**Electric quarter-turn valve actuator, 500 N m**

**Who and why**
- Water, gas and process plants need to open and close ball and butterfly valves from a control room, and by hand when the power fails.
- We sell through dealers, who fit each actuator to a valve, set it up and service it outdoors with ordinary tools.

**What it must do**
- Turn the valve with 500 N m through 90 degrees in 10 to 20 seconds.
- Hold its place without power. End positions must adjust by at least 3 degrees each way.
- Last 10,000 strokes, a few an hour, with at most 10 minutes of running at a time.
- Work by hand at full torque: at most 120 N on the crank and 100 turns a stroke. The handwheel must never turn under power.
- Offer local open/close and local/stop/remote controls for gloved hands.
- Show its position without mains.
- Let a 6 mm padlock secure the local controls and the choice of hand or motor.

**What it must fit**
- Valve flange ISO 5211 F10: 125 mm outside, four M10 on a 102 mm circle, 70 mm centre. Stems up to 28 mm, which differ from valve to valve.
- 230 V single phase, 300 W. Two M25 x 1.5 cable entries.
- At most 310 mm above the valve flange and 400 x 470 mm in plan. At most 25 kg.

**Where it works**
- Outdoors, IP68, -30 to +70 °C. Field wiring may be done in the rain.

**Volume and cost**
- 3,000 a year.
- Factory cost at most 1,100 euros, for a list price near 3,200.

**Our means**
- Our own sheet-metal, moulding, machining, gear-cutting and coating shops; regular suppliers of castings, forgings, pressings, heat treatment, electronics and standard parts.

# The design

**What the valve asks of the drive**

90 degrees in about 15 s is 1 rpm, and 500 N m at that speed is only 52 W. The difficulty lies in force and friction, not power. Three cases size the pieces: a full-torque stroke, a motor that stalls on an end stop, and a strong pull on the crank against a stop.

**Holding the valve without power**

1. *The last reduction is a worm.* A planetary output would waste less, but the valve could drive it back, so it would need a brake and a way to release it for hand use. A single-start worm, module 2.5 on a 30 mm pitch diameter, has a lead angle of atan(2.5/30) = 4.8 degrees. It locks itself while friction stays above about 0.08. Forty teeth give a pitch radius of 50 mm and centres of 65 mm.

2. *It turns a quadrant, not a full wheel.* A stroke uses only part of the rim, and leaving out the rest saves about 0.4 kg of bronze. The teeth are 25 mm wide and wrap round the worm. Aluminium bronze suits slow, heavy sliding on a hardened worm.

3. *Two 30203 tapered roller bearings take the thrust*, one each way: 500 N m / 0.05 m = 10 kN. A shim under a bolted retainer sets their play.

**From 3,000 rpm to one**

4. *The motor is a 24 V permanent-magnet one, 200 W and 0.64 N m.* A single-phase induction motor would save the transformer, but starts weakly and its current says little about torque. Here current measures torque, so the worm needs no sliding mounting and spring pack. The cost aim settles that choice.

5. *Three spur stages, 12:42, 12:42 and 12:73, give 74.5:1, and with the worm 2,981:1.* Two equal stages would need wheels of 104 teeth, 106 mm across at module 1, wider than the 100 mm plate that carries the motor. These stage wheels are 43.4 mm across. The spur shafts lie parallel to the worm, with the motor opposite the handwheel.

Torques at 500 N m and a worm friction of 0.17 (worm efficiency 0.31, spur train taken as 0.87):
- worm: 500 / 40 / 0.31 = 40 N m
- drive shaft: about 6.9 N m
- lay shaft: about 2.1 N m
- motor: 0.62 N m, of the 0.64 available

**A hand on the same worm**

6. *The handwheel drives through a planetary set.* Turned directly, the worm needs 29 N m even at a friction of 0.10. At 120 N that is a crank of 240 mm, which does not fit. Gears of 12, 39 and 90 teeth give 8.5:1, so a 58 mm crank is enough and a stroke takes 340 / 4 = 85 turns.

7. *A dog sleeve chooses hand or motor.* It slides 8 mm on a hexagon of the worm shaft and leaves one side before it enters the other. A spring returns it to the motor. A prop on the motor gear's face holds it in hand drive until the motor starts and knocks the prop away. A padlock at the lever secures either place.

8. *The handwheel slips at 5.5 to 6 N m.* A 200 N pull against a stop would otherwise give 200 x 0.058 x 340 x 0.39 = 1,540 N m, or 65 kN on a stop bolt. Two friction rings under 680 N give 2 x 0.35 x 680 x 0.01205 = 5.7 N m. A shim sets the load.

**Stopping at the right place**

9. *Two M12 bolts meet a cam on the quadrant's hub, 23.5 mm from its axis.* Rated torque puts 21 kN on a bolt. At the 12 A motor trip and the lowest friction, an estimated 826 N m gives 35 kN. An A4-80 bolt yields at 50.6 kN. The controller normally stops short of them.

10. *A magnet on the output faces an angle sensor through a closed metal wall.* Position is therefore absolute and survives hand operation without power.

**Fitting any dealer's valve**

11. *A blank steel drive bush sits in a 42 mm square of the quadrant.* The dealer takes out two screws, has the bush bored for the stem and puts it back. The oil stays sealed in.

12. *The base is ductile iron*, because the valve's four M10 threads are cut in it and carry the whole reaction. Cast-iron bushes carry the quadrant at both ends.

**Keeping water out while the wiring is open**

13. *The gearcase has separate rooms for oil, electronics and field wiring.* The terminal block seals the opening in the wall between the last two, so opening the terminal cover in rain does not expose the boards.

14. *No knob shaft passes through the bell cover.* Shafts with O-rings would be simpler to sense but add leak paths. Magnets in the knobs work Hall switches through the floor. A spring centres the open/close knob; a ball holds the selector, and a latch locks it.

15. *Cables stay inside and cross no moving joint.* Looms rise from the terminals past the chassis to two stacked boards. Slots open to the rim let them in with their plugs fitted. A 9 V battery runs the display without mains.

**Making 3,000 a year**

- Gearcase: A356 in a gravity die with sand cores, which form rooms that a pressure die could not release; heat-treated to T6, then machined.
- Handwheel, motor and terminal covers: A356, gravity die-cast; spigots turned.
- Bell and handwheel: A380, pressure die-cast; the volume carries the dies, and draft shapes their walls.
- Base and quadrant: sand-cast, then turned. Our hobs cut spur gears, so the quadrant's throated teeth are ball-milled on an indexer.
- Worm, pinion shafts and motor gear: 16MnCr5, case-hardened, with ground seats.
- Stage wheels and planets: heat-treated 42CrMo4, hobbed.
- Knobs, latch, plug and terminal block: moulded. Hand lever, fork, chassis and pressure plate: laser-cut.
- Bought: motor, transformer, display, bearings, seals, friction rings, disc spring and fasteners.

**Assembly and service**

1. Press in the sensor cup and rear bush, then slide in the worm's far bearing cup and the worm.
2. Draw the worm back 23 mm and lift it 4 mm, so that the quadrant's throat passes; bring it into mesh and bolt on the base.
3. Close the worm bearings and fit the drive bush. Insert the two pinion shafts together, then the motor on its plate.
4. Fit motor gear, sleeve, fork, lever, planetary set and handwheel. Set the slip torque by its shim.
5. Fit stops, terminals, chassis, boards and bell. Fill with oil and fit the battery.

The dealer reaches the terminals, battery, stops and drive bush without opening the gear train, using hexagon keys, a cross-head screwdriver and two 18 mm spanners.

**Check against the brief**

- 500 N m: to be tested. About 514 N m at a friction of 0.17 is a thin margin, and friction in the quadrant's bushes, which that sum leaves out, may use it up: it must be worked out before release. The motor's rating needs its supplier's confirmation.
- 10 to 20 s: met, 745 motor turns at 3,000 rpm take 14.9 s.
- Holding: to be tested under pipe vibration.
- End adjustment: met, 5 degrees each way. Strength of the stops: missed, the wall round one may yield near 28 kN, under the 35 kN of a motor stall.
- 10,000 strokes and duty: to be tested. Tooth-root shear is estimated at 116 MPa against an endless limit near 128; the motor is rated for 15 minutes.
- Hand effort: missed with wet or worn clutch linings, which slip sooner; to be tested by hand at full torque with dry, new ones. The crank takes 65 N at a friction of 0.10. At 0.17 a clutch set to 5 N m would slip at about 475 N m. Set to at least 5.5 N m, it holds to about 475 x 5.5 / 5 = 522 N m, only 4% over the need, again without the bushes' friction. At 6 N m it slips under 6 / 0.058 = 103 N on the crank. A stop then sees up to 6 x 340 x 0.39 / 0.0235 = 34 kN by hand.
- Hand turns: met, 85. The wheel stands still under power: met, the dogs are then 4.7 mm clear of the planet carrier.
- Local controls, display without mains and padlocks: provided; glove use to be tested. The controls' padlock holds the selector, so the open/close knob stays live if that is locked in local. To secure the knob too, the selector is locked in stop or remote; a lock in local serves to shut out the control room. The battery is a lithium one rated for -30 to +70 °C, at a higher price, because an alkaline one of the same size would be weak at -30 °C. Many are rated only to +60 °C, so a supplier has still to be found.
- F10 bolting, stem and cable entries: met, with four M10 on 102 mm, at least 6.9 mm of drive bush round a 28 mm bore before any keyway, and two M25 x 1.5. The base has no spigot for the valve's 70 mm centre, so the four bolts alone locate it. ISO 5211 leaves that spigot optional; the dealer centres the actuator on the stem before tightening the bolts.
- 230 V, 300 W: to be tested; 0.62 N m at 3,000 rpm is 195 W at the motor shaft.
- Size: met, 278 mm above the flange and about 350 x 424 mm, without the hanging card tag.
- Mass: met by estimate, 22 kg.
- IP68 and temperature: to be tested. Field wiring in the rain: to be tested too, with the terminal cover off.
- Cost: not costed; it must be set against the 1,100 euros before release. Current sensing, the quadrant and the die-cast bell serve it.

Two needs are missed. The aluminium wall round a stop may yield locally near 28 kN, less than the 35 kN of a motor stall or the 34 kN of a hand. It is drawn 18 mm thick there and must be thicker still; how far has to be worked out. The clutch linings are unsealed, so they slip sooner when wet or worn. The clutch must be sealed against rain by a seal whose drag keeps the slip torque within its limits. That seal has to be designed, and the slip torque tested after soaking and wear.

The model that follows has neither that further thickness nor the clutch seal. Both hold up its release, and so do the bushes' friction and the cost, both still to be worked out, and the search for the battery's supplier.

design.py (build123d, millimetres) builds the pieces and their assembly, and ends with product, the parts list, where each made piece names the folder of its shop programs. Its other words: bodies: what moves as one, the first standing still; joins: how the copies of a body hold; joints: a tree, each at 0 in the pose drawn; stops: copies that meet at the end of a range; couples: gears, screws, belts and cables; followers: pushed along until they touch; springs: their two ends; cables: drawn only; order: each copy with the way it comes from, and how far; show: about six seconds of the product at work; stands: false if it is held, hung or bolted down; mounted: what a wall, door or bench holds; window: a spring in windows of both bodies; prop: only held or worked on; planet: wheels on a carrier; pushed: stays until it is moved on; yearly: how many are made in a year; spec: the ratings, loads, sizes and flows of such a product; drives: what moves each axis; tools: tool points with their payload; tolerances: datums, sizes and fits that matter, by piece. Part 1 of 4:

FILE: design.py
"""Electric quarter-turn valve actuator, 500 N m, ISO 5211 F10, standing on its terminal cover."""

import functools
from math import acos, asin, atan2, cos, degrees, hypot, pi, radians, sin, sqrt, tan

from build123d import *


def polar(radius, angle, about=(0, 0)):
    return (about[0] + radius * cos(radians(angle)), about[1] + radius * sin(radians(angle)))


def circle_of(radius, count, first=0, about=(0, 0)):
    return [polar(radius, first + k * 360 / count, about) for k in range(count)]


def profile(start, outside, inside=(), edge=0.5):
    """Half section (r, z) of a turned piece from steps (diameter, up to z), its outer corners chamfered except at grooves."""
    def run(steps):
        ends = [start] + [z for _, z in steps]
        return [(d / 2, z) for (d, _), low, high in zip(steps, ends, ends[1:]) for z in (low, high)]

    ends = [start] + [z for _, z in outside]
    grooves = [z for a, b, c, low in zip(outside, outside[1:], outside[2:], ends[1:]) if b[0] < min(a[0], c[0]) and b[1] - low < 3.5 for z in (low, b[1])]
    corners, points = run(outside) + run(inside or [(0, outside[-1][1])])[::-1], []
    for a, b, c in zip(corners[-1:] + corners, corners, corners[1:] + corners[:1]):
        before, after = Vector(a) - Vector(b), Vector(c) - Vector(b)
        short, long = sorted((before, after), key=lambda way: way.length)
        if not b[0] or b[1] in grooves or after.cross(before).Z <= 0:
            legs = [Vector()]
        elif short.X and short.length < 0.4:  # a low step is a lead-in
            legs = [long.normalized() * min(0.5, round(0.3 * long.length, 1))]
        else:
            legs = [way.normalized() * round(min(edge, 0.3 * short.length), 1) for way in (before, after)]
        points += [(b[0] + leg.X, b[1] + leg.Y) for leg in legs]
    return points


# Threads and general allowances
PITCH = {2: 0.4, 2.5: 0.45, 3: 0.5, 4: 0.7, 5: 0.8, 6: 1, 8: 1.25, 10: 1.5, 12: 1.75}
TAP_DRILL = {2: 1.6, 2.5: 2.05, 3: 2.5, 4: 3.3, 5: 4.2, 6: 5, 8: 6.8, 10: 8.5, 12: 10.2}
CLEARANCE = {2: 2.4, 3: 3.4, 4: 4.5, 5: 5.5, 6: 6.6, 8: 9, 10: 11}
COUNTERSINK, DRILL_POINT = {5: 11.2, 6: 13.44}, 140
DRAFT = tan(radians(1.2))
STOCK, DIE_STOCK, SAND_STOCK = 1.5, 0.7, 2.5  # machining stock on gravity, pressure and sand castings
FLATS, FLATS_D, FLATS_AF, LOOSE_FLATS = 8, 10, 8.02, 7.92  # pinion shafts carry their torque by two flats, those that a hand turns by four
SHAFT_FIT, SUN_FIT = 9.96, 9.93
HUB_SQUARE, HUB_CORNERS, HUB_PLAY, SEAL_LEAD = 7, 8.8, 0.08, 2  # the handwheel's square, DIN 79, passes clear through the O-ring, which then climbs a cone of 17 degrees

# Gearing
WORM_MODULE, WORM_D, WORM_HALF, WHEEL_TEETH, WHEEL_WIDTH, WHEEL_BACKLASH = 2.5, 30, 17.5, 40, 25, 0.3
WORM_DRAW, WORM_LIFT, CONE_ROOM = 23, 4, 18.5  # drawn out of its far cup and lifted, the worm lets the quadrant's throat pass under it
WORM_LEAD = pi * WORM_MODULE
WHEEL_R = WORM_MODULE * WHEEL_TEETH / 2
STAGE_MODULE, STAGE_PINION, STAGE_WHEEL, STAGE_WIDTH = 1, 12, 42, 8
FINAL_MODULE, FINAL_PINION, FINAL_WHEEL, FINAL_WIDTH = 1.25, 12, 73, 10
HAND_MODULE, SUN_TEETH, PLANET_TEETH, RING_TEETH, PLANETS = 1, 12, 39, 90, 3
SHIFT, BACKLASH = 0.3, 0.08  # pinions are shifted out and their wheels in
STAGE_CENTRES = STAGE_MODULE * (STAGE_PINION + STAGE_WHEEL) / 2
FINAL_CENTRES = FINAL_MODULE * (FINAL_PINION + FINAL_WHEEL) / 2
PLANET_ORBIT = HAND_MODULE * (SUN_TEETH + PLANET_TEETH) / 2
HAND_RATIO = 1 + RING_TEETH / SUN_TEETH

# Axes: the output along y, the others along x at (y, z)
OUTPUT_Z, OUTPUT_TURN, STROKE = 118, -9, 90
WORM = (-76, OUTPUT_Z + WHEEL_R + WORM_D / 2)
DRIVE = polar(FINAL_CENTRES, 0, WORM)
DRIVE_ANGLE, LAY_ANGLE = 70, 10  # seen from the motor
MOTOR = polar(-STAGE_CENTRES, DRIVE_ANGLE, DRIVE)
LAY = polar(STAGE_CENTRES, LAY_ANGLE, MOTOR)

# Gearcase
WALL, CASE_R, RING_R, RING_Z, BELL_Z = 6, 92, 106, 230, 250
BELL_BORE, BELL_SCREW_R, LUG_R = 184, 105, 8.5
FOOT_Z, FOOT_R, FOOT_BORE, FOOT_SCREW_R = 36, 91, 156, 91  # terminal end
FOOT_JACK_R, FOOT_SQUEEZE = 85.5, 0.15  # two of the cover's own screws jack it off its O-ring
SPIGOT, COVER_THREAD, BELL_THREAD = 10, 21, 19.5  # length of the covers' spigots and of their tapped holes
BOX_X, BOX_TOP, BOX_BOTTOM, BOX_FRONT, BOX_BACK = 62, 193, 55, -140, -52
BASE_BORE, BASE_BOLT_R, BASE_THREAD, BASE_FACE, BASE_DEPTH = 112, 73, 16.5, 80, 14
HAND_X, HAND_R, HAND_BORE, HAND_DOME, HAND_SCREW_R, HAND_SCREW_ANGLE = 114, 61.5, 110, 24, 65, 90
MOTOR_X, MOTOR_R, MOTOR_BORE, MOTOR_SCREW_R, MOTOR_SCREW_ANGLE = -129, 56.5, 105, 63, 120
EAR_R, SPOT_FACE = 8, 16
FLUTE_R, FLUTE_X, HAND_FLUTE_X = 2.5, (-74, -100), (56, 85)  # the ribs of the barrels are cored out behind their screws
BATTERY, BATTERY_X, BATTERY_BOSS_R, BATTERY_FLOOR = (48, 185), 100, 23.5, 27
BATTERY_POCKET, BATTERY_MOUTH = (27.5, 18.5), BATTERY_X - 23  # for a 6LR61; its wall is even as far as the plug's room
CLIP_X = BATTERY_FLOOR + 10
PLUG_D, PLUG_FLANGE, PLUG_THREAD, PLUG_PITCH, PLUG_LENGTH, PLUG_NECK = 43, 3, 36, 1.5, 14, 6
PLUG_GLAND, GLAND_LEAD, GLAND_ANGLE, PLUG_COLLAR = 40.6, 2, 18, 2  # the plug's collar carries its O-ring past the gland's lead-in, ISO 3601-2
GLAND_MOUTH = PLUG_GLAND + 2 * GLAND_LEAD * tan(radians(GLAND_ANGLE))
PLUG_WALL, PLUG_SOCKET, SOCKET_FILLET = 2.5, 9.5, 0.7
PLUG_STEPS = [(PLUG_D + 0.4, PLUG_FLANGE), (PLUG_GLAND, PLUG_FLANGE + PLUG_NECK), (PLUG_THREAD, 19.5), (PLUG_THREAD - PLUG_PITCH, 22.5)]  # flange, gland, thread and its core
ENTRY, ENTRY_X, ENTRY_THREAD = (36, 66), 93, 25  # M25 x 1.5 cable entries
ENTRY_END, STOP_END, FINE_PITCH, STOP_THREAD, OIL_THREAD = 54, 46, 1.5, 12, 12
STOP, STOP_X, CAM_R, CAM_TIP = (-106, OUTPUT_Z - 23.5), 66, 36, 46.5
STOP_PAD, STOP_GUSSET = ((-98, 93.5), (72, 63)), (48, -91, STOP[1] + 14)  # the wall is thickened on both faces for the load on a stop, but not yet enough for 35 kN
OIL_PLUG, OIL_PLUG_X = (-106, 126), -STOP_X
BULKHEAD_Z, BULKHEAD, BLOCK, BLOCK_BORE = 86, 8, (0, 22), 96
BLOCK_R, BLOCK_PILOT, BLOCK_GLAND, BLOCK_THREAD = BLOCK_BORE / 2 + 3.5, BLOCK_BORE - 4.4, 4, 9
BLOCK_SCREWS, EARTH = circle_of(54, 3, 30), (58, -16)
BELL_FACE, LUG_FACE, FACE_RIM, HAND_DEPTH = RING_R + 2.5, 24, 12, SPIGOT + 6  # how far the joint faces are milled
ENTRY_FACE, STOP_FACE, SMALL_FACE, REAR_SPOT, BATTERY_FACE, BLOCK_FACE = 40, 32, 25, 50, 53, BLOCK_BORE + 10  # spot faces
BELL_STOCK = 7  # the casting stands on this face, clear of the handwheel barrel, while its other end is milled
CEILING = 232  # of the oil room
PILLARS = circle_of(76, 4, 45)
WORM_SEAT, WORM_SEAT_D, TAPER_WIDTH, WORM_PAD, PAD_R = 38, 40, 13.25, 53, 36
CAGE_ROOM = (23, 34, 2)  # the ring that stays free for the cage of a 30203, behind its cup, DIN 5418
RETAINER_SCREWS, RETAINER_THICK, SHIM = circle_of(27, 4, 45), 5, 0.5
REAR_FACE, REAR_SEAT_END, REAR_SEAT_D, REAR_BOSS_END, SENSOR_HOLE = -58, -35, 36, -31, 32
CUP_SEAT, CUP_LAND = 35, 2.2  # the sensor cup is pressed into this step
PLATE_X, PLATE_THICK, PLATE_D, PLATE_FIT, SPUR_WALL = -58, 10, 100, 99.92, -35
PLATE_SCREW_R, PLATE_SCREW_ANGLES, PLATE_BOSS_R = 44.5, (115, 185, 255, 325), 4.8
PLATE_SCREWS, PLATE_DOWEL = [polar(PLATE_SCREW_R, a) for a in PLATE_SCREW_ANGLES], polar(44, 150)
PLATE_THREAD, MOTOR_PILOT, MOTOR_COUNTERBORE = 11.5, 25, (10, 5.5)
DOWEL_D, DOWEL_LENGTH, DOWEL_SEAT, DOWEL_DEPTH = 4, 14, (3.98, 7), 9  # it enters the case before the bearings do
DRIVE_SEAT_END, SMALL_BEARING, LARGE_BEARING, SMALL_RELIEF = 53, (8, 19, 6), (12, 24, 6), (14, 7.5)
DRIVE_FLOAT = 0.5  # end float of the drive shaft's bearings between gearcase and motor plate
DRIVE_STEPS = [(LARGE_BEARING[1] + 2, DRIVE_SEAT_END - LARGE_BEARING[2]), (LARGE_BEARING[1], DRIVE_SEAT_END - 0.3 + DRIVE_FLOAT),
               (LARGE_BEARING[1] - 0.5, DRIVE_SEAT_END + 0.3 + DRIVE_FLOAT), (21.5, DRIVE_SEAT_END + 6)]
DRIVE_LEAD_IN = (LARGE_BEARING[1] + 1, 0.3)
LEVER_X, FORK_ARM, LEVER_BOSS = 80, 34, (119, 148)
LEVER_Y, LEVER_FACE = WORM[0] - FORK_ARM, 25
HASP_ARM, HASP_ANGLE, HASP_HOLE, HASP_R, HASP_Z, SHACKLE = 80, 71, 7, 7.5, (120.3, 126), 6  # padlock lug of the hand lever
HASP = polar(HASP_ARM, HASP_ANGLE, (LEVER_X, LEVER_Y))
NAMEPLATE_THREAD, PILLAR_THREAD, FOOT_THREAD = 3.6, 10, 18
NAMEPLATE, NAMEPLATE_SIZE, NAMEPLATE_SHEET, NAMEPLATE_HOLES = (-118, 167), (42, 50), 1, [(-16, 20), (16, 20), (-16, -20), (16, -20)]

# Base and output; the valve's face is ISO 5211 F10
F10_D, F10_CIRCLE, F10_CENTRE, F10_THREAD, F10_COUNTERSINK = 125, 102, 70, 16, 11
BASE_R, BASE_FLANGE, BASE_HEIGHT, BASE_EAR_R, BASE_RECESS, BASE_SPOT_FACE, BASE_BLEND = 71, 9, 24, 11, 18, 21, 4
JOURNAL_D, REAR_JOURNAL_D, BUSH_WALL = 64, 30, 3
THRUST_Z, NOSE_Z, HEEL_Z, TAIL_Z = 50.9, 79, -14.9, -33.4  # along the quadrant, from its teeth
FLOAT_BAND = 0.03  # plus or minus, on each length that sets the end float of the quadrant
SECTOR, STEM_ROOM, STEM_FLOOR = 70, 34, (20, -12)  # half angle of the toothed sector, and the cored hole in its hub, which tapers on toward the tail
SQUARE, SQUARE_R, SQUARE_DEPTH, SQUARE_PLAY = 42, 11, 44, 0.1
BUSH_FLANGE, BUSH_SCREWS, BUSH_COUNTERBORE, BUSH_THREAD = 9, circle_of(27, 2), (8, 5), 9.5
CUP_LENGTH, CUP_SCREWS, SENSOR_BOARD_D = 7, circle_of(12, 2), 30
CUP_POCKETS, CUP_THREAD, MAGNET_POCKET, HOLDER_HEAD, HOLDER_DEPTH = ((18, 2.2), (12, 3.8)), 4.4, (6.05, 3), 3.8, 10

# Clutch and hand gearing, along x
FINAL_X, SLEEVE_X, SLEEVE_LENGTH, SLEEVE_D, CLUTCH_TRAVEL = 59, 69.1, 15, 54, 8
HEXAGON, HEXAGON_X, SPRING_X, CARRIER_X, CARRIER_LENGTH = 14, (SLEEVE_X, 85), (77, 93), 92.3, 11.2
DOG_R, DOG_D, DOG_LENGTH, DOG_HOLE, DOG_SEAT = 18, 6, 22, 6.5, 5.98  # the dogs leave one side 1.3 before they enter the other
DOG_SLOTS, DOG_PLAY = 6, 20  # the dogs slide home within this angle, before they bear
SLEEVE_HEXAGON, WORM_HEXAGON = HEXAGON + 0.06, HEXAGON - 0.06
FIRST_PLANET, PLANET_WIDTH, PLANET_BORE, PIN_SEAT, CARRIER_BORE, RING_D = 30, 9, 10, 8, 12, 100
SHOE_X, SHOE_D = LEVER_X - 2, 6
FORK_TURN, FORK_END = [degrees(asin((LEVER_X - x) / FORK_ARM)) for x in (SHOE_X, SHOE_X + CLUTCH_TRAVEL)]
FORK_SWING = FORK_TURN - FORK_END
FORK_SHEET, FORK_GAP, FORK_BACK, FORK_WIDTH, FORK_PIN_HOLE = 2.5, 55, 10, 15, 4
FORK_TOP = FORK_GAP / 2 + FORK_SHEET
PROP_SHEET, PROP_TIP_R, PROP_TAIL, PROP_POST, PROP_MARGIN, SPRING_NECK = 2, 2, 5.5, (2, 6), 0.5, 2.5
TAIL_ANGLE = FORK_END - 90  # in hand drive the spring holds the finger square to the gear
PROP_LENGTH = SHOE_X + CLUTCH_TRAVEL - FINAL_X - FINAL_WIDTH - PROP_TIP_R - PROP_MARGIN
LEVER_SHEET, LEVER_WIDTH, LEVER_KNOB, LEVER_KNOB_AT = 5, 19, (18, 40), polar(46, 55)

# Covers, handwheel and crank
LID, LID_EAR, LID_WALL, LID_BOSS, LID_RIM, LID_STEP = 13, 7, 4, 20.8, 5.5, 4
WHEEL_X, WHEEL_OUTER, WHEEL_THICK, WHEEL_HUB, CAP_D = 135, 47, 15, 11, 38
CAP_THICK, CAP_RIM, CAP_NOTCH = 3.5, (34, 0.6), 125
CRANK_R, CRANK_ANGLE, GRIP_LENGTH, GRIP_ROOT, GRIP_TIP, AXLE_LENGTH = 58, 41, 56, 11.5, 9.5, 48.5
FOOT_EAR, CRANK_WEB, CRANK_HOLE = 9, 5, 8.2

# Slip clutch under the hub cap; rings are (bore, outside, thickness), heights count from the wheel's back
SLIP_D, SLIP_FIT, SLIP_SQUARE, SLIP_FLANGE, SLIP_WEB, SLIP_BOSS_R = 14, 13.96, 11, 2.5, 3.2, 22  # the square is DIN 79
SLIP_FACE_D, HUB_PILOT, PRESSURE_SHEET, PRESSURE_PLAY, LINING_WEAR = 35, HUB_SQUARE - 0.1, 1.5, 0.2, 0.5
LINING, SLIP_BUSH, SLIP_SHIM, DISC_SPRING, DISC_FREE = (14.2, 34, 1), (SLIP_D, 16, 3), (SLIP_D, 30, 0.6), (14.2, 28, 0.8), 1.8
WEB_BACK = SLIP_FLANGE + LINING[2]
WEB_FRONT = WEB_BACK + SLIP_WEB
PRESSURE_Z = WEB_FRONT + LINING[2]
DISC_Z = PRESSURE_Z + PRESSURE_SHEET + SLIP_SHIM[2]
DISC_FITTED, SLIP_FLATS = WHEEL_HUB - DISC_Z, PRESSURE_Z - LINING_WEAR

# Bell cover, heights above its joint face
BELL_WALL, FLANGE_R, FLANGE_EDGE, SKIRT_R, SKIRT_Z, BELL_LUG = 4, 107, 10, 90.5, 29, 23
SHOULDER_R, SHOULDER_Z, FLOOR_R, FLOOR_Z = 87.5, 133, 78.5, 142
BROW_R, BROW_Z, CROWN_R, CROWN_Z = 87, 154, 74.5, 170
WINDOW, WINDOW_D, WINDOW_Z, GLASS_D, GLASS_THICK, GLASS_Z = (0, 33), 61, 174, 70, 12, 159
WINDOW_RIM, WINDOW_FOOT = 37.5, 41.8
WINDOW_SCREW_R, RING_FACE = 42, GLASS_Z - 0.3
WINDOW_SCREWS = circle_of(WINDOW_SCREW_R, 3, 30)
JACKING_HOLE, JACKING_THREAD = polar(102, 14), 6
KNOB_AT, SELECTOR_AT, LATCH_AT = (-36, -34), (36, -34), (14.5, -61)
POCKET_R, POCKET_DRAFT = 31, 5
POST_D, POST_HEIGHT, KNOB_LIFT, LATCH_LIFT, LATCH_HEIGHT = 9, 10, 1, 4.5, 8.5
LEDGE_X = 25.3  # a padlock in the swung latch bears on this side of the ledge
KNOB_THREAD, LATCH_THREAD, WINDOW_THREAD, WINDOW_RING = 8.5, 9.5, 5.5, 1.5

# Knobs
KNOB_R, KNOB_RIM, DOME_TOP, KNOB_WALL, WING_TOP = 26, 13, 19.5, 2.2, 27
WINGS, STOP_WING, STOP_WING_TOP = (135, 315), 225, 24.5
KNOB_PLACES, SELECTOR_PLACES = (-60, 0, 60), (-180, -90, 0)
DETENT_R, MAGNET_ANGLE, BALL_D, DIMPLE_D, SPRING_SEAT = 15.5, 45, 4, 3.4, 12
DETENT_TUBE, MAGNET_TUBE, PEG_R = 3.7, 4.5, 2.5
RETURN_ANGLE, RETURN_WIRE, RETURN_R, RETURN_COILS, RETURN_PITCH, RETURN_PRELOAD = 225, 1.2, 8.5, 4, 1.4, 40  # centring spring of the open/close knob
RETURN_LEG, RETURN_Z, RETURN_SIDE = 22.3, 0.9, PEG_R + RETURN_WIRE / 2
RETURN_TOP = RETURN_Z + RETURN_COILS * RETURN_PITCH

# Latch: its hook and the selector's notches are arcs about the pivot, so a pull on the selector cannot swing it
LATCH_HUB, LATCH_THICK, LATCH_EYE, LATCH_EYE_D, LATCH_SWING = 7.2, 7, (14, 18.5), 7.5, 45
HOOK, HOOK_PLAY, RIB_R = (12.5, 15.7), 0.3, 26.8
RIBS = ((236, 250), (236, 266), (252, 266))  # seen from the selector, at each of its places; at the ends of its travel a peg holds the other way

# Electrics
BOARD, BOARD_R, CHASSIS_R, CHASSIS_THICK, PILLAR_LENGTHS = 1.6, 82, 84, 3, (65, 60)
POWER_Z = BELL_Z + CHASSIS_THICK + PILLAR_LENGTHS[0]
CONTROL_Z = POWER_Z + BOARD + PILLAR_LENGTHS[1]
TRANSFORMER_D, TRANSFORMER_HEIGHT, TRANSFORMER_SCREW = 115, 58, 60
LOOM_HOLES = MAINS_WAY, FIELD_WAY, SENSOR_WAY, SUPPLY_WAY, MOTOR_WAY = [polar(69, a) for a in (20, 68, 90, 112, 160)]
LOOM_HOLE, GROMMET_HOLE, LOOM_GATE, PRIMARY_WAY = 14, 18, 7, polar(69, -22)  # the looms go into their holes from the rim, with their plugs on
CHASSIS_STUDS = RECTIFIER_AT, CHASSIS_EARTH = (-30, 30), (40, -14)
RECTIFIER_HEIGHT, FUSE_THREAD, FUSE_LENGTH = 7.5, 12, 34
MAINS_SOCKET, SOCKET_SIZE, SOCKET_DEPTH, SOCKET_FLANGE, MAINS_PITCH, MAINS_PLUG_HEIGHT = (72, -1), (9, 20), 12, 2, 6.35, 16
SUPPLY_PLUG, MOTOR_PLUG, THERMOSTAT_PLUG, POWER_LINK, SUPPLY_PITCH, MOTOR_PITCH = (-24, 43), (-20, -12), (-50, 26), (42, 14), 10, 5.7
CONTROL_LINK, FIELD_PLUG, SENSOR_PLUG, BATTERY_PLUG, DISPLAY_PLUG = (42, 14), (42, 40), (-30, 62), (-34, 52), (0, 33)
POSITION_PLUG = (0, -7)
DISPLAY_HOLES, DISPLAY_LIFT = [(x, WINDOW[1] + y) for x in (-20, 20) for y in (-15, 15)], 15
TERMINAL_R, TERMINALS, BLOCK_THICK, TERMINAL_SHANK = 32, 15, 3, 6.5


def tip_diameter(module, teeth, shift=0):
    return module * (teeth + 2 + 2 * shift)


STAGE_TIP, FINAL_TIP = tip_diameter(STAGE_MODULE, STAGE_PINION, SHIFT), tip_diameter(FINAL_MODULE, FINAL_PINION, SHIFT)
GEAR_TIP = tip_diameter(FINAL_MODULE, FINAL_WHEEL, -SHIFT)
STAGE_1, STAGE_2 = PLATE_X + 1, PLATE_X + 11  # x of the two stage wheels
BACK_OF_RING = HAND_X - SPIGOT

# Half sections of the turned pieces
TAPER_SEAT, GEAR_SEAT, GEAR_BORE, WORM_SPIGOT, SMALL_SEAT, LARGE_SEAT, WHEEL_SEAT = 17.015, 16.96, 17, 9.96, 8.008, 12.008, FLATS_D + 0.03  # ground
LAY_PINION, DRIVE_PINION = (STAGE_1 + STAGE_WIDTH, STAGE_2 + STAGE_WIDTH + 1), (FINAL_X - 1, FINAL_X + FINAL_WIDTH + 1)
DRIVE_TEETH = (DRIVE_SEAT_END - 0.3, DRIVE_PINION[1])  # the hob runs out through the collar
WORM_SHAFT = profile(-50, [(TAPER_SEAT, -WORM_SEAT), (23, -WORM_HALF), (WORM_D + 2 * WORM_MODULE, WORM_HALF), (23, WORM_SEAT), (TAPER_SEAT, 50), (GEAR_SEAT, 66.6), (16.2, 67.7),
                           (GEAR_SEAT, HEXAGON_X[0]), (16, HEXAGON_X[1]), (12, SPRING_X[1] + 1), (11.4, SPRING_X[1] + 2.1), (12, 96.2), (WORM_SPIGOT, 103)])
RETAINER = profile(WORM_SEAT + TAPER_WIDTH + SHIM - WORM_PAD, [(WORM_SEAT_D - 0.05, 0), (70, RETAINER_THICK)], [(CAGE_ROOM[1], RETAINER_THICK)])
GEAR_RECESS, GEAR_WEB, GEAR_FILLET = 26, 7.5, 0.8  # the motor gear's inside corners are rounded for the quench
FINAL_GEAR = profile(-8.9, [(CAGE_ROOM[0], 0), (GEAR_TIP, FINAL_WIDTH)], [(GEAR_BORE, GEAR_WEB), (GEAR_RECESS, FINAL_WIDTH)], 0.3)
SLEEVE = profile(0, [(SLEEVE_D, SHOE_X - SLEEVE_X - SHOE_D / 2 - 1), (46, SHOE_X - SLEEVE_X + SHOE_D / 2), (SLEEVE_D, SLEEVE_LENGTH)],
                 [(HEXAGON, SPRING_X[0] - SLEEVE_X), (24, SLEEVE_LENGTH)], 0.3)
CARRIER = profile(0, [(66, CARRIER_LENGTH)], [(25, 3.9), (CARRIER_BORE, CARRIER_LENGTH)])
PLANET = profile(0, [(tip_diameter(HAND_MODULE, PLANET_TEETH, -SHIFT), PLANET_WIDTH)], [(PLANET_BORE, PLANET_WIDTH)], 0.3)
PLANET_PIN = profile(-10, [(PIN_SEAT + 0.04, 0), (PLANET_BORE - 0.04, PLANET_WIDTH + 0.4), (14, PLANET_WIDTH + 2.4)], edge=0.3)
RING_GEAR = profile(0, [(RING_D + 0.08, SPIGOT)], [(HAND_MODULE * (RING_TEETH - 2 - 2 * SHIFT), SPIGOT)], 0.3)
SUN_FLATS, SUN_LENGTH, HUB_THREAD = WHEEL_X - BACK_OF_RING, WHEEL_X + WHEEL_HUB - 0.2 - BACK_OF_RING, 10.5
SUN_TIP, SUN_END = tip_diameter(HAND_MODULE, SUN_TEETH, SHIFT) / 2, (HUB_CORNERS - HUB_PLAY) / 2
SUN_SHAFT = [(0, 0), (SUN_TIP - 0.3, 0), (SUN_TIP, 0.3), (SUN_TIP, SPIGOT - 0.3), (SUN_TIP - 0.3, SPIGOT), (SUN_FIT / 2, SPIGOT), (SUN_FIT / 2, SUN_FLATS - SEAL_LEAD),
             (SUN_END, SUN_FLATS), (SUN_END, SUN_LENGTH - 1), (SUN_END - 1, SUN_LENGTH), (0, SUN_LENGTH)]
SUN_BUSH = profile(-1.8, [(18, 0), (14.04, 13.5)], [(FLATS_D, 13.5)], 0.3)
FRONT_BUSH = profile(-BUSH_WALL, [(JOURNAL_D + 12, 0), (JOURNAL_D + 2 * BUSH_WALL + 0.06, 16.3)], [(JOURNAL_D + 0.06, 16.3)])  # the bores close to size when pressed in
REAR_BUSH_LENGTH = REAR_SEAT_END - REAR_FACE - CUP_LENGTH - 0.5
REAR_BUSH = profile(-BUSH_WALL, [(44, 0), (REAR_SEAT_D + 0.06, REAR_BUSH_LENGTH)], [(REAR_JOURNAL_D + 0.04, REAR_BUSH_LENGTH)])
SENSOR_CUP = profile(0, [(CUP_SEAT + 0.06, CUP_LAND), (REAR_SEAT_D - 3.2, 4.8), (REAR_SEAT_D - 0.04, CUP_LENGTH)],
                     [CUP_POCKETS[0], (0, CUP_LENGTH - CUP_POCKETS[1][1]), (CUP_POCKETS[1][0], CUP_LENGTH)], 0.2)
MAGNET_HOLDER = profile(-8, [(PIN_SEAT + 0.03, 0), (10, HOLDER_HEAD)], [(0, HOLDER_HEAD - MAGNET_POCKET[1]), (MAGNET_POCKET[0], HOLDER_HEAD)], 0.3)
STAGE_BLANK = profile(-1, [(11.5, 0), (tip_diameter(STAGE_MODULE, STAGE_WHEEL, -SHIFT), STAGE_WIDTH)], [(FLATS, STAGE_WIDTH)], 0.3)
LAY_SHAFT = profile(PLATE_X - 6, [(SMALL_SEAT, PLATE_X), (WHEEL_SEAT, LAY_PINION[0]), (STAGE_TIP, LAY_PINION[1]), (9.8, SPUR_WALL - 0.3), (SMALL_SEAT, SPUR_WALL + 5.7)], edge=0.3)
DRIVE_SHAFT = profile(PLATE_X - 6, [(SMALL_SEAT, PLATE_X), (9.4, STAGE_2 - 1), (WHEEL_SEAT, STAGE_2 + STAGE_WIDTH), (11.8, DRIVE_SEAT_END - 8), (LARGE_SEAT, DRIVE_SEAT_END - 0.3),
                                    (14, DRIVE_PINION[0]), (FINAL_TIP, DRIVE_PINION[1])], edge=0.3)
MOTOR_PLATE = profile(-PLATE_THICK, [(PLATE_FIT, -6.7), (PLATE_D - 4, -3.3), (PLATE_FIT, 0)], [(MOTOR_PILOT, 0)])
MOTOR_SCREWS, MOTOR_SEAL, MOTOR_GROOVE = circle_of(32, 4, 40), (73, 1.5), (37.4, 2, 1.15)  # groove: radius, width, depth
FORK_PIN = profile(-4.2, [(SHOE_D, 0), (FORK_PIN_HOLE + 0.03, FORK_SHEET), (3.94, 4.8), (3.2, 5.45), (3.94, 6.5)], edge=0.3)
LEVER_END, LEVER_CLIP = LEVER_BOSS[0] - 0.2 - LEVER_SHEET - WORM[1], LEVER_BOSS[1] + 0.4 - WORM[1]
LEVER_SHAFT = profile(LEVER_END + 0.2, [(SHAFT_FIT, -56), (7.6, -54), (SHAFT_FIT, LEVER_CLIP), (7, LEVER_CLIP + 0.95), (SHAFT_FIT, FORK_TOP + 0.1), (5, FORK_TOP + 0.85),
                                        (6, FORK_TOP + 2.8), (SPRING_NECK, FORK_TOP + 7.2), (4, FORK_TOP + 8.4)], edge=0.3)
AXLE_STUD, AXLE_FLATS, AXLE_THREAD = 15, (7, 12, 13), 10.5
CRANK_AXLE = profile(-AXLE_STUD, [(8, -2.5), (6.2, 0), (16, AXLE_FLATS[1]), (10, AXLE_LENGTH)])
HUB_CAP = profile(0, [(CAP_D, CAP_THICK + CAP_RIM[1])], [(CLEARANCE[5], CAP_THICK), (CAP_RIM[0], CAP_THICK + CAP_RIM[1])])
SLIP_HUB = profile(0, [(SLIP_FACE_D, SLIP_FLANGE), (SLIP_FIT, WHEEL_HUB)], [(HUB_PILOT, WHEEL_HUB)], 0.3)
TERMINAL_KNURL, TERMINAL_THREAD = TERMINAL_SHANK + 0.05, 7.5
TERMINAL = profile(-3, [(9, 0), (TERMINAL_KNURL, 8), (3, 16)], edge=0.3)


# ---------------------------------------------------------------- places and sketches


def along_x(x, at=WORM, turn=0):
    """Own z along +x and own x along +y, on the axis through (y, z) = at."""
    return Pos(x, *at) * Plane.YZ.location * Rot(0, 0, turn)


def against_x(x, at=WORM, turn=0):
    return along_x(x, at, turn) * Rot(180, 0, 0)


def to_valve(y, at=(0, 0), turn=0):
    """Own z toward the valve, at a point (x, z) measured from the output axis."""
    return Pos(0, y, OUTPUT_Z) * Plane.XZ.location * Rot(0, 0, turn) * Pos(*at)


def downward(x, y, z):
    return Pos(x, y, z) * Rot(180, 0, 0)


def moved(point, by):
    return (point[0] + by[0], point[1] + by[1])


def section(points):
    """An outline (r, z) in a plane through the axis; a third number rounds that corner."""
    with BuildSketch(Plane.XZ) as sketch:
        Polygon(*[p[:2] for p in points], align=None)
        for r, z, radius in (p for p in points if len(p) == 3):
            fillet(sketch.vertices().sort_by_distance((r, z))[0], radius)
    return sketch.sketch


def turned(*points):
    """A solid of revolution about z from its outline (r, z), closed along the axis."""
    with BuildPart() as solid:
        revolve(section([(0, points[0][1]), *points, (0, points[-1][1])]), Axis.Z)
    return solid.part


def rod(radius, low, high):
    return turned((radius, low), (radius, high))


def boss(radius, root, top, draft=DRAFT):
    """A drafted round boss with that radius at its top."""
    return turned((radius + abs(top - root) * draft, root), (radius, top))


def brick(x, y, z):
    return Solid.make_box(x[1] - x[0], y[1] - y[0], z[1] - z[0], Plane((x[0], y[0], z[0])))


def drilled(d, depth, *mouth):
    """A drilled hole down from z = 0, with its point."""
    with BuildPart() as hole:
        revolve(section([(0, 0), *(mouth or [(d / 2, 0)]), (d / 2, -depth), (0, -depth - d / 2 / tan(radians(DRILL_POINT / 2)))]), Axis.Z)
    return hole.part


def drill_depth(size, depth):
    return depth + 2 * PITCH[size]


@functools.cache
def tapped(size, depth):
    return drilled(TAP_DRILL[size], drill_depth(size, depth), (size / 2, 0), (size / 2, -depth), (TAP_DRILL[size] / 2, -depth))


def ear(reach, radius, root, flare, z=0):
    """A lug along +x: a round tip at reach, and flanks that spread by flare back to x = root."""
    x, y = reach + radius * sin(radians(flare)), radius * cos(radians(flare))
    spread = y + (x - root) * tan(radians(flare))
    with BuildSketch(Plane.XY.offset(z)) as sketch:
        with BuildLine():
            ThreePointArc((x, -y), (reach + radius, 0), (x, y))
            Polyline((x, y), (root, spread), (root, -spread), (x, -y))
        make_face()
    return sketch.sketch


def lug(reach, radius, root, flare, wide, narrow, draft=DRAFT):
    """A drafted lug between two heights, with that radius at its narrow end."""
    with BuildPart() as solid:
        lean = abs(wide - narrow) * draft
        loft([ear(reach, radius + lean, root - lean, flare, wide), ear(reach, radius, root, flare, narrow)], ruled=True)
    return solid.part


def flatted_hole(count, z=0, across=FLATS, d=FLATS_D):
    """A round hole with two or four flats."""
    with BuildSketch(Plane.XY.offset(z)) as sketch:
        Circle(d / 2)
        Rectangle(across if count == 4 else 2 * d, across, mode=Mode.INTERSECT)
    return sketch.sketch


def flats(low, high, across, count=2):
    """What is milled off a shaft to leave its flats."""
    return [Rot(0, 0, k * 360 / count) * brick((-10, 10), (across / 2, 10), (low, high)) for k in range(count)]


def flank(module, teeth, shift, backlash, low, high):
    """Three points (radius, half angle) of an involute tooth between two radii."""
    pitch = module * teeth / 2
    base, involute = pitch * cos(radians(20)), lambda a: tan(a) - a
    half = (module * (pi / 2 + 2 * shift * tan(radians(20))) - backlash) / 2 / pitch + involute(radians(20))
    low = max(low, base)
    return [(r, degrees(half - involute(acos(base / r)))) for r in (low, low + 0.4 * (high - low), high)]


def gear(module, teeth, shift, z=0, backlash=BACKLASH, addendum=1.1, dedendum=1.25):
    """Outline of an involute gear with a tooth on +x; its tips stand a little over the turned blank."""
    root = module * (teeth / 2 + shift - dedendum)
    side = flank(module, teeth, shift, backlash, root + 0.25 * module, module * (teeth / 2 + shift + addendum))
    foot = (root, min(side[0][1] + degrees(0.2 * module / root), 170 / teeth))
    edges = []
    for middle in (k * 360 / teeth for k in range(teeth)):
        rising, falling = ([(*polar(r, middle + way * a), z) for r, a in [foot, *side]] for way in (-1, 1))
        edges += [Edge.make_line(*rising[:2]), Edge.make_three_point_arc(*rising[1:]), Edge.make_line(rising[-1], falling[-1]), Edge.make_three_point_arc(*falling[:0:-1]),
                  Edge.make_line(falling[1], falling[0]), Edge.make_line(falling[0], (*polar(root, middle + 360 / teeth - foot[1]), z))]
    return Face(Wire(edges))


def tooth_gaps(module, teeth, shift, low, high):
    """What the hob takes out of a blank between two heights."""
    with BuildPart() as gaps:
        add(rod(module * (teeth / 2 + 3), low, high))
        extrude(gear(module, teeth, shift, low), high - low, dir=(0, 0, 1), mode=Mode.SUBTRACT)
    return gaps.part


def meshed(driver, driver_teeth, driver_turn, follower, teeth):
    """How far the follower is turned so that its teeth lie in the driver's gaps."""
    line = degrees(atan2(follower[1] - driver[1], follower[0] - driver[0]))
    return line + 180 + 180 / teeth - (driver_turn - line) * driver_teeth / teeth


# ---------------------------------------------------------------- gearcase

BASE_BOLTS = circle_of(BASE_BOLT_R, 4, 45)
BELL_SCREWS, FOOT_SCREWS, FOOT_JACKS = circle_of(BELL_SCREW_R, 4), circle_of(FOOT_SCREW_R, 4), circle_of(FOOT_JACK_R, 2, 45)
HAND_SCREWS, MOTOR_COVER_SCREWS = circle_of(HAND_SCREW_R, 3, HAND_SCREW_ANGLE), circle_of(MOTOR_SCREW_R, 3, MOTOR_SCREW_ANGLE)


def blended(radius, body, *features):
    """A body with features cast on, each with a fillet at its root."""
    with BuildPart() as solid:
        add(body)
        for feature in features:
            add(feature)
            fillet(solid.edges(Select.NEW), radius)
    return solid.part


def handwheel_barrel(inset, end):
    """The barrel round the worm, domed at its inner end."""
    radius, root = HAND_R - inset, HAND_R - inset + HAND_X * DRAFT * (not inset)
    with BuildPart() as barrel:
        with BuildSketch(Plane.XZ):
            with BuildLine():
                EllipticalCenterArc((0, 0), root, HAND_DOME - inset, start_angle=270, arc_size=90)
                Polyline((root, 0), (radius, end), (0, end), (0, inset - HAND_DOME))
            make_face()
        revolve(axis=Axis.Z)
    return along_x(0, turn=30) * barrel.part


def quadrant_box():
    """The box round the quadrant; its faces lean away from the parting at x = 0."""
    lean = BOX_X * DRAFT
    with BuildPart() as box:
        with BuildSketch(Plane.XZ.offset(-BOX_BACK)) as outline:
            Polygon((-BOX_X, BOX_BOTTOM), (0, BOX_BOTTOM - lean), (BOX_X, BOX_BOTTOM), (BOX_X, BOX_TOP), (0, BOX_TOP + lean), (-BOX_X, BOX_TOP), align=None)
            for corner, radius in (((-BOX_X, BOX_BOTTOM), 10), ((BOX_X, BOX_BOTTOM), 10), ((BOX_X, BOX_TOP), 13), ((-BOX_X, BOX_TOP), 3)):
                fillet(outline.vertices().sort_by_distance(corner)[0], radius)
        extrude(amount=BOX_BACK - BOX_FRONT + 5)
        with BuildSketch():
            Polygon((-BOX_X, BOX_FRONT - 1), (0, BOX_FRONT - 1 - lean), (BOX_X, BOX_FRONT - 1), (BOX_X, BOX_FRONT - 6), (-BOX_X, BOX_FRONT - 6), align=None)
        extrude(amount=BELL_Z, dir=(0, 0, 1), mode=Mode.SUBTRACT)
    return box.part


@functools.cache
def gearcase_skin():
    """The outside as cast: it leaves the die along x."""
    top, bottom = BELL_Z + BELL_STOCK, FOOT_Z - STOCK
    drum = turned((FOOT_R, bottom), (FOOT_R, FOOT_Z + 11, 3), (CASE_R - 7, FOOT_Z + 20, 8), (CASE_R, BULKHEAD_Z + 20, 100), (CASE_R + 1, RING_Z - 10, 6), (RING_R, RING_Z, 4), (RING_R, top))
    bosses = [along_x(0, BATTERY) * boss(BATTERY_BOSS_R, 50, BATTERY_X + STOCK), *[along_x(0, ENTRY) * boss(17, side * 60, side * (ENTRY_X + STOCK)) for side in (1, -1)]]
    hand_lug = lug(HAND_SCREW_R, EAR_R - 0.5, HAND_R - 5, 20, 30, HAND_X + STOCK)
    motor_lug = lug(MOTOR_SCREW_R, EAR_R - 0.5, MOTOR_R - 4, 25, -BOX_X + 12, MOTOR_X - STOCK)
    with BuildPart() as bell_lug:
        loft([ear(reach, radius, CASE_R - 6, 20, z) for reach, radius, z in ((BELL_SCREW_R, LUG_R, top), (BELL_SCREW_R, LUG_R - 0.5, RING_Z - 6), (CASE_R - 3, 2, RING_Z - 9))], ruled=True)
    with BuildPart() as foot_lug:  # it runs out into the drum
        loft([ear(FOOT_SCREW_R - back, EAR_R + more, FOOT_R - 14 - back, 20, z) for back, more, z in ((0, 0.6, bottom), (0, 0, FOOT_Z + 26), (15, 0, FOOT_Z + 41))], ruled=True)
    with BuildPart() as skin:
        add(blended(3, drum, *bosses))
        add(blended(4, quadrant_box(), handwheel_barrel(0, HAND_X + STOCK), *[along_x(0, turn=HAND_SCREW_ANGLE + k * 120) * hand_lug for k in range(3)]))
        add(blended(4, along_x(0, MOTOR) * boss(MOTOR_R, SPUR_WALL + WALL, MOTOR_X - STOCK), *[along_x(0, MOTOR, MOTOR_SCREW_ANGLE + k * 120) * motor_lug for k in range(3)]))
        with PolarLocations(0, 4):
            add([bell_lug.part, foot_lug.part])
        add(along_x(0) * boss(26, 0, PLATE_X - 1))
        for side in (1, -1):
            for x, lean in ((BOX_X - 1, 0), (STOP_X - 0.1, 1)):
                with BuildSketch(Plane.YZ.offset(side * x)), Locations(STOP_PAD[0]):
                    RectangleRounded(*[size - 2 * lean for size in STOP_PAD[1]], 8 - lean)
            loft(ruled=True)
            add(along_x(0, STOP) * boss(13, side * 50, side * (STOP_X + STOCK)))
        add(along_x(0, OIL_PLUG) * boss(11, -50, OIL_PLUG_X - STOCK))
        add(along_x(0, (LEVER_Y, LEVER_BOSS[0] + 20), 270) * lug(12, 9.5, 0, 10, BOX_X - 5, LEVER_X + 10))
        for x, lean in ((BOX_X, 1), (HASP[0] + HASP_R, 0)):
            with BuildSketch(Plane.YZ.offset(x)), Locations((HASP[1], sum(HASP_Z) / 2)):
                RectangleRounded(2 * (HASP_R + lean), HASP_Z[1] - HASP_Z[0] + 2 * lean, 2 + lean)
        loft(ruled=True)
    return skin.part

@functools.cache
def dry_room():
    """Electronics above the bulkhead and field wiring below it."""
    bell, foot = BELL_BORE / 2 - STOCK, FOOT_BORE / 2 - STOCK
    with BuildPart() as room:
        add(turned((foot, FOOT_Z - 5), (foot, FOOT_Z + 12), (CASE_R - 7 - WALL, FOOT_Z + 20), (CASE_R - 3 - WALL, BULKHEAD_Z - 5), (CASE_R - 6 - WALL, BULKHEAD_Z - STOCK)))
        add(turned((CASE_R - 5 - WALL, BULKHEAD_Z + BULKHEAD), (CASE_R - WALL, BULKHEAD_Z + 20), (CASE_R + 1 - WALL, RING_Z - 10), (bell, RING_Z + 4), (bell, BELL_Z + BELL_STOCK + 3)))
        with BuildPart(mode=Mode.SUBTRACT):
            add(brick((-CASE_R, CASE_R), (-CASE_R - 5, BOX_BACK), (BOX_BOTTOM, BOX_TOP)))
            add(handwheel_barrel(0, HAND_X))
            add(along_x(0) * rod(27, PLATE_X - 1, 0))
            add(along_x(0, moved(WORM, (0, WORM_LIFT))) * rod(CONE_ROOM + WALL, -WORM_SEAT, 0))
            add(along_x(0, MOTOR) * rod(MOTOR_R + 1, -CASE_R, SPUR_WALL + WALL))
            add(along_x(0, LAY) * rod(15, SPUR_WALL, SPUR_WALL + 14))
            add(along_x(0, DRIVE) * rod(20, SPUR_WALL, FINAL_X + 21))
            add(to_valve(0) * rod(25, -REAR_BOSS_END, -BOX_BACK + 1))
            with BuildSketch(Plane.YZ.offset(BATTERY_FLOOR - 5)), Locations(BATTERY):
                RectangleRounded(*[size + 2 * WALL for size in BATTERY_POCKET], 2 + WALL)
            extrude(amount=BATTERY_MOUTH - BATTERY_FLOOR)
            add(along_x(0, BATTERY) * rod(BATTERY_BOSS_R - 1, BATTERY_MOUTH - WALL, CASE_R))
            add(brick((-CASE_R, CASE_R), (-CASE_R - 5, 0), (CEILING + WALL, BELL_Z)), mode=Mode.SUBTRACT)
            with Locations(*PILLARS):
                add(rod(7, RING_Z - 2, BELL_Z + STOCK))
            with PolarLocations(0, 4, 45):
                add(brick((76, CASE_R), (-5, 5), (RING_Z, CEILING + WALL)))
            with Locations(*[moved(p, BLOCK) for p in BLOCK_SCREWS], EARTH):
                add(rod(6, BULKHEAD_Z, BULKHEAD_Z + 15))
            for side in (1, -1):
                add(along_x(0, ENTRY) * rod(16, *sorted((side * 73, side * CASE_R))))
        with Locations(BLOCK):
            add(rod(BLOCK_BORE / 2 - 4, BULKHEAD_Z - 5, BULKHEAD_Z + BULKHEAD + 1))
        add(brick((-82, -71), (MOTOR[0] + 40, MOTOR[0] + 62), (MOTOR[1] + 8, MOTOR[1] + 24)))  # window for the motor's leads
    return room.part


@functools.cache
def oil_room():
    """Round the quadrant, the worm, the spur train and the clutch, with the motor's bay."""
    inner, front = HAND_R - WALL, BOX_FRONT + 12
    plate_bosses = [along_x(0, MOTOR, a + 180) * lug(-PLATE_SCREW_R, PLATE_BOSS_R, -PLATE_D / 2 - 1, 0, PLATE_X - 3, PLATE_X + 16, 0) for a in PLATE_SCREW_ANGLES]
    with BuildPart() as room:
        with BuildSketch(Plane.XZ.offset(-REAR_FACE + STOCK)):
            with Locations((0, (BOX_TOP + BOX_BOTTOM) / 2)):
                RectangleRounded(2 * (BOX_X - WALL), BOX_TOP - BOX_BOTTOM - 2 * WALL, 8)
        extrude(amount=REAR_FACE - STOCK - front)
        add(handwheel_barrel(WALL, WORM_SEAT + WALL))
        add(along_x(0) * rod(21, -WORM_SEAT, 0))
        add(along_x(0, MOTOR) * rod(PLATE_D / 2 + 0.5, PLATE_X, SPUR_WALL - STOCK))
        add(along_x(0, DRIVE) * rod(14, SPUR_WALL - 5, WORM_SEAT + WALL))
        with BuildPart(mode=Mode.SUBTRACT):
            add(along_x(0) * rod(27, WORM_SEAT, BOX_X))
            with Locations(along_x(0)), Locations(*RETAINER_SCREWS):
                add(rod(7, WORM_SEAT, BOX_X))
            add(along_x(0) * rod(26, -BOX_X, -WORM_SEAT))
            add(brick((WORM_SEAT + WALL, BOX_X), (BOX_FRONT, 0), (OUTPUT_Z + 31, BELL_Z)))
            add(brick((-BOX_X, BOX_X), (BOX_FRONT, front), (0, BELL_Z)))
            add(to_valve(0) * rod(24, -REAR_BOSS_END, -REAR_FACE + STOCK))
            add(Pos(0, -BELL_SCREW_R) * rod(LUG_R + 1, BELL_Z - drill_depth(8, BELL_THREAD) - WALL, BELL_Z))  # keeps the front bell screw's hole blind
            add(plate_bosses)
            for side in (1, -1):
                add(brick(sorted((side * STOP_GUSSET[0], side * BOX_X)), (BOX_FRONT, STOP_GUSSET[1]), (BOX_BOTTOM, STOP_GUSSET[2])))
        add(along_x(0) * turned((inner, WORM_PAD - 2), (inner, BACK_OF_RING - 5), (HAND_BORE / 2 - STOCK, BACK_OF_RING - 1), (HAND_BORE / 2 - STOCK, HAND_X + 5)))
        add(along_x(0, DRIVE) * rod(14, FINAL_X - 2, FINAL_X + 15))
        add(along_x(0, turn=HAND_SCREW_ANGLE + 120) * lug(HAND_SCREW_R, FLUTE_R, inner - 3, 20, *HAND_FLUTE_X))
        with BuildPart(mode=Mode.SUBTRACT):
            add(along_x(0) * rod(35, WORM_SEAT + WALL, WORM_PAD + STOCK))
            add(along_x(0, DRIVE) * rod(18, WORM_SEAT + WALL, FINAL_X - 2))
            with Locations(*[to_valve(0, p) for p in BASE_BOLTS]):
                add(rod(10, -BOX_FRONT - 26, -BOX_FRONT))
            add(brick((-HAND_DOME, FINAL_X + 25), (BOX_FRONT, 0), (CEILING, BELL_Z)))
            add(Pos(LEVER_X, LEVER_Y) * rod(8, *LEVER_BOSS))
        add(Pos(LEVER_X, LEVER_Y) * rod(8, LEVER_BOSS[1], LEVER_BOSS[1] + 4))
        add(along_x(0) * rod(GEAR_TIP / 2 + 2, FINAL_X - 1.5, LEVER_X + 10))
        add(to_valve(0) * rod(BASE_BORE / 2 - STOCK, -front - 1, -BOX_FRONT + 6))
        add(to_valve(0) * rod(BASE_BORE / 2 - 0.3, -REAR_FACE + STOCK, -front) & brick((-BOX_X, BOX_X), (BOX_FRONT, 0), (STOP[1] + 14, BELL_Z)))
        add(along_x(0) * rod(CAGE_ROOM[1] / 2, -WORM_SEAT - TAPER_WIDTH - CAGE_ROOM[2], WORM_PAD + 3))
        add(along_x(0, moved(WORM, (0, WORM_LIFT))) * turned((CONE_ROOM - 2, -WORM_SEAT), (CONE_ROOM, WORM_DRAW - WORM_SEAT - 6), (CONE_ROOM, WORM_DRAW + WORM_HALF + 0.5)))  # for the lifted worm and its far cone
        add(along_x(0, DRIVE) * rod(LARGE_BEARING[1] / 2 - 3.5, WORM_SEAT, FINAL_X))
        add(to_valve(0) * rod(REAR_SEAT_D / 2 - 5, -REAR_BOSS_END - 1, -REAR_FACE + 3))
        add(along_x(0, MOTOR) * turned((MOTOR_BORE / 2 - STOCK, MOTOR_X - 5), (MOTOR_BORE / 2 - STOCK, MOTOR_X + 9), (MOTOR_BORE / 2 + 0.3, MOTOR_X + 10.5),
                                       (MOTOR_BORE / 2 + 0.3, PLATE_X - 15), (PLATE_D / 2 - STOCK, PLATE_X - 11), (PLATE_D / 2 - STOCK, PLATE_X - STOCK)))
        with BuildPart():
            with Locations(along_x(0, MOTOR)), PolarLocations(0, 3, MOTOR_SCREW_ANGLE):
                add(lug(MOTOR_SCREW_R, FLUTE_R, MOTOR_BORE / 2 - 3, 25, *FLUTE_X))
            add(rod(CASE_R + 1, FOOT_Z, BELL_Z), mode=Mode.SUBTRACT)
        with BuildPart():
            add(along_x(0, MOTOR) * rod(PLATE_D / 2 - STOCK, PLATE_X - 2, PLATE_X + 1))
            add(along_x(0) * rod(26, -BOX_X, -WORM_SEAT), mode=Mode.SUBTRACT)
            add(plate_bosses, mode=Mode.SUBTRACT)
    return room.part


@functools.cache
def battery_room():
    """The pocket of the 9 V battery, with a hole for its lead."""
    with BuildPart() as room:
        with BuildSketch(Plane.YZ.offset(BATTERY_FLOOR)):
            RectangleRounded(*BATTERY_POCKET, 2)
        extrude(amount=BATTERY_X - BATTERY_FLOOR - 15)
        add(along_x(0, (0, 0)) * turned((6, BATTERY_FLOOR - 7), (6, BATTERY_MOUTH), (16, BATTERY_MOUTH), (16, BATTERY_X + 5)))
    return Pos(0, *BATTERY) * room.part


@functools.cache
def gearcase_casting():
    with BuildPart() as casting:
        add(gearcase_skin())
        for room in (dry_room(), oil_room(), battery_room()):
            add(room, mode=Mode.SUBTRACT)
    return casting.part


def bore(d, depth, lead=1):
    """A bore down from z = 0 with a lead-in at its mouth."""
    return turned((d / 2 + lead, 0), (d / 2, -lead), (d / 2, -depth))


def small_seat(d):
    return [bore(d, SMALL_BEARING[2], 0.5), rod(SMALL_RELIEF[0] / 2, -SMALL_RELIEF[1], 0)]


def make_gearcase():
    with BuildPart() as case:
        add(gearcase_casting())
        with BuildPart(mode=Mode.SUBTRACT):  # bell end
            add(Pos(0, 0, BELL_Z) * bore(BELL_BORE, SPIGOT + 1))
            add(rod(BELL_BORE / 2 - 8, RING_Z, BELL_Z), mode=Mode.SUBTRACT)
            add(rod(BELL_FACE, BELL_Z, BELL_Z + 12))
            with Locations((0, 0, BELL_Z)):
                with Locations(*BELL_SCREWS):
                    add([rod(LUG_FACE / 2, 0, 12), tapped(8, BELL_THREAD)])
                with Locations(*PILLARS):
                    add(tapped(5, PILLAR_THREAD))
        with BuildPart(mode=Mode.SUBTRACT):  # terminal end
            with Locations(downward(0, 0, FOOT_Z)):
                add([rod(FOOT_SCREW_R + FACE_RIM, 0, 5), bore(FOOT_BORE, SPIGOT + 1)])
                with Locations(*FOOT_SCREWS):
                    add(tapped(8, FOOT_THREAD))
            with Locations(downward(*BLOCK, BULKHEAD_Z)):
                add([rod(BLOCK_FACE / 2, 0, 3), bore(BLOCK_BORE, BLOCK_GLAND), rod(BLOCK_PILOT / 2, -BULKHEAD - 1, 0)])
            with Locations(*[downward(*moved(p, BLOCK), BULKHEAD_Z) for p in BLOCK_SCREWS]):
                add([rod(SPOT_FACE / 2, 0, 3), tapped(4, BLOCK_THREAD)])
            with Locations(downward(*EARTH, BULKHEAD_Z)):
                add([rod(SPOT_FACE / 2, 0, 3), tapped(5, BLOCK_THREAD)])
            with Locations(downward(LEVER_X, LEVER_Y, LEVER_BOSS[0])):
                add([rod(LEVER_FACE / 2, 0, 8), bore(FLATS_D, LEVER_BOSS[1] - LEVER_BOSS[0] + 1)])
            add(Pos(*HASP) * rod(HASP_HOLE / 2, HASP_Z[0] - 1, HASP_Z[1] + 1))
        with BuildPart(mode=Mode.SUBTRACT):  # valve side
            with Locations(to_valve(BOX_FRONT)):
                add([brick((-BASE_FACE, BASE_FACE), (-90, 110), (0, 8)), bore(BASE_BORE, BASE_DEPTH)])
                with Locations(*BASE_BOLTS):
                    add(tapped(10, BASE_THREAD))
            with Locations(to_valve(REAR_FACE)):
                add([rod(REAR_SPOT / 2, 0, 3), bore(REAR_SEAT_D, REAR_SEAT_END - REAR_FACE - CUP_LAND), rod(SENSOR_HOLE / 2, REAR_FACE - REAR_BOSS_END - 1, 0)])
            add(to_valve(REAR_SEAT_END) * rod(CUP_SEAT / 2, 0, CUP_LAND))
        with BuildPart(mode=Mode.SUBTRACT):  # handwheel side
            with Locations(along_x(HAND_X)):
                add([rod(HAND_SCREW_R + FACE_RIM, 0, 5), bore(HAND_BORE, HAND_DEPTH)])
                with Locations(*HAND_SCREWS):
                    add(tapped(8, COVER_THREAD))
            with Locations(along_x(WORM_PAD)):
                add([rod(PAD_R, 0, 5), bore(WORM_SEAT_D, WORM_PAD + WORM_SEAT + TAPER_WIDTH)])
                with Locations(*RETAINER_SCREWS):
                    add(rod(3, WORM_SEAT - WORM_PAD - 1, 0))
            with Locations(along_x(BATTERY_X, BATTERY)):
                add([rod(BATTERY_FACE / 2, 0, 5), *[rod(d / 2, -depth, 0) for d, depth in PLUG_STEPS]])
                add(turned((GLAND_MOUTH / 2, -PLUG_FLANGE), (PLUG_GLAND / 2, -PLUG_FLANGE - GLAND_LEAD)))
        with BuildPart(mode=Mode.SUBTRACT):  # motor side
            with Locations(against_x(MOTOR_X, MOTOR)):
                add([rod(MOTOR_SCREW_R + FACE_RIM, 0, 5), bore(MOTOR_BORE, SPIGOT + 1), rod(PLATE_D / 2, MOTOR_X - PLATE_X, 0)])
            with Locations(*[against_x(MOTOR_X, moved(p, MOTOR)) for p in MOTOR_COVER_SCREWS]):
                add(tapped(8, COVER_THREAD))
            with Locations(*[against_x(PLATE_X, moved(p, MOTOR)) for p in PLATE_SCREWS]):
                add(tapped(4, PLATE_THREAD))
            with Locations(against_x(PLATE_X, moved(PLATE_DOWEL, MOTOR))):
                add(drilled(DOWEL_D, DOWEL_DEPTH))
            with Locations(against_x(SPUR_WALL, LAY)):
                add([rod(SMALL_FACE / 2, 0, 3), *small_seat(SMALL_BEARING[1])])
            with Locations(against_x(SPUR_WALL, DRIVE)):
                add([rod(d / 2, SPUR_WALL - x, 0) for d, x in DRIVE_STEPS])
            add(along_x(DRIVE_STEPS[0][1], DRIVE) * turned((DRIVE_LEAD_IN[0] / 2, 0), (LARGE_BEARING[1] / 2, DRIVE_LEAD_IN[1])))
            with Locations(against_x(OIL_PLUG_X, OIL_PLUG)):
                add([rod(SMALL_FACE / 2, 0, 3), rod(OIL_THREAD / 2, -2 * WALL, 0)])
            with Locations(*[against_x(-BOX_X, moved(p, NAMEPLATE)) for p in NAMEPLATE_HOLES]):
                add(tapped(2, NAMEPLATE_THREAD))
        with BuildPart(mode=Mode.SUBTRACT):  # stop bolts and cable entries on both sides
            with Locations(along_x(STOP_X, STOP), against_x(-STOP_X, STOP)):
                add([rod(STOP_FACE / 2, 0, 3), rod(STOP_THREAD / 2, STOP_END - STOP_X, 0)])
            with Locations(along_x(ENTRY_X, ENTRY), against_x(-ENTRY_X, ENTRY)):
                add([rod(ENTRY_FACE / 2, 0, 3), rod(ENTRY_THREAD / 2, ENTRY_END - ENTRY_X, 0)])
    return case.part


# ---------------------------------------------------------------- bell cover


KNOB_POSTS = [(*at, FLOOR_Z + KNOB_LIFT + POST_HEIGHT + 0.2) for at in (KNOB_AT, SELECTOR_AT)]
LATCH_POST = (*LATCH_AT, FLOOR_Z + LATCH_LIFT + LATCH_HEIGHT + 0.6)
GLASS_SEAT, GLAND = GLASS_D / 2 + 0.15, (GLASS_D / 2 + 2.4, 3.7)


def knob_pocket(side, grow, floor):
    """The scoop round one knob, from a height upward, its walls leaning out."""
    with BuildPart() as pocket:
        for z in (floor, WINDOW_Z + 2):
            radius = POCKET_R + grow + (z - FLOOR_Z) * tan(radians(POCKET_DRAFT))
            with BuildSketch(Plane.XY.offset(z)), Locations((side * (SELECTOR_AT[0] + 50), SELECTOR_AT[1] - 50)):
                RectangleRounded(100 + 2 * radius, 100 + 2 * radius, radius)
        loft(ruled=True)
    return pocket.part
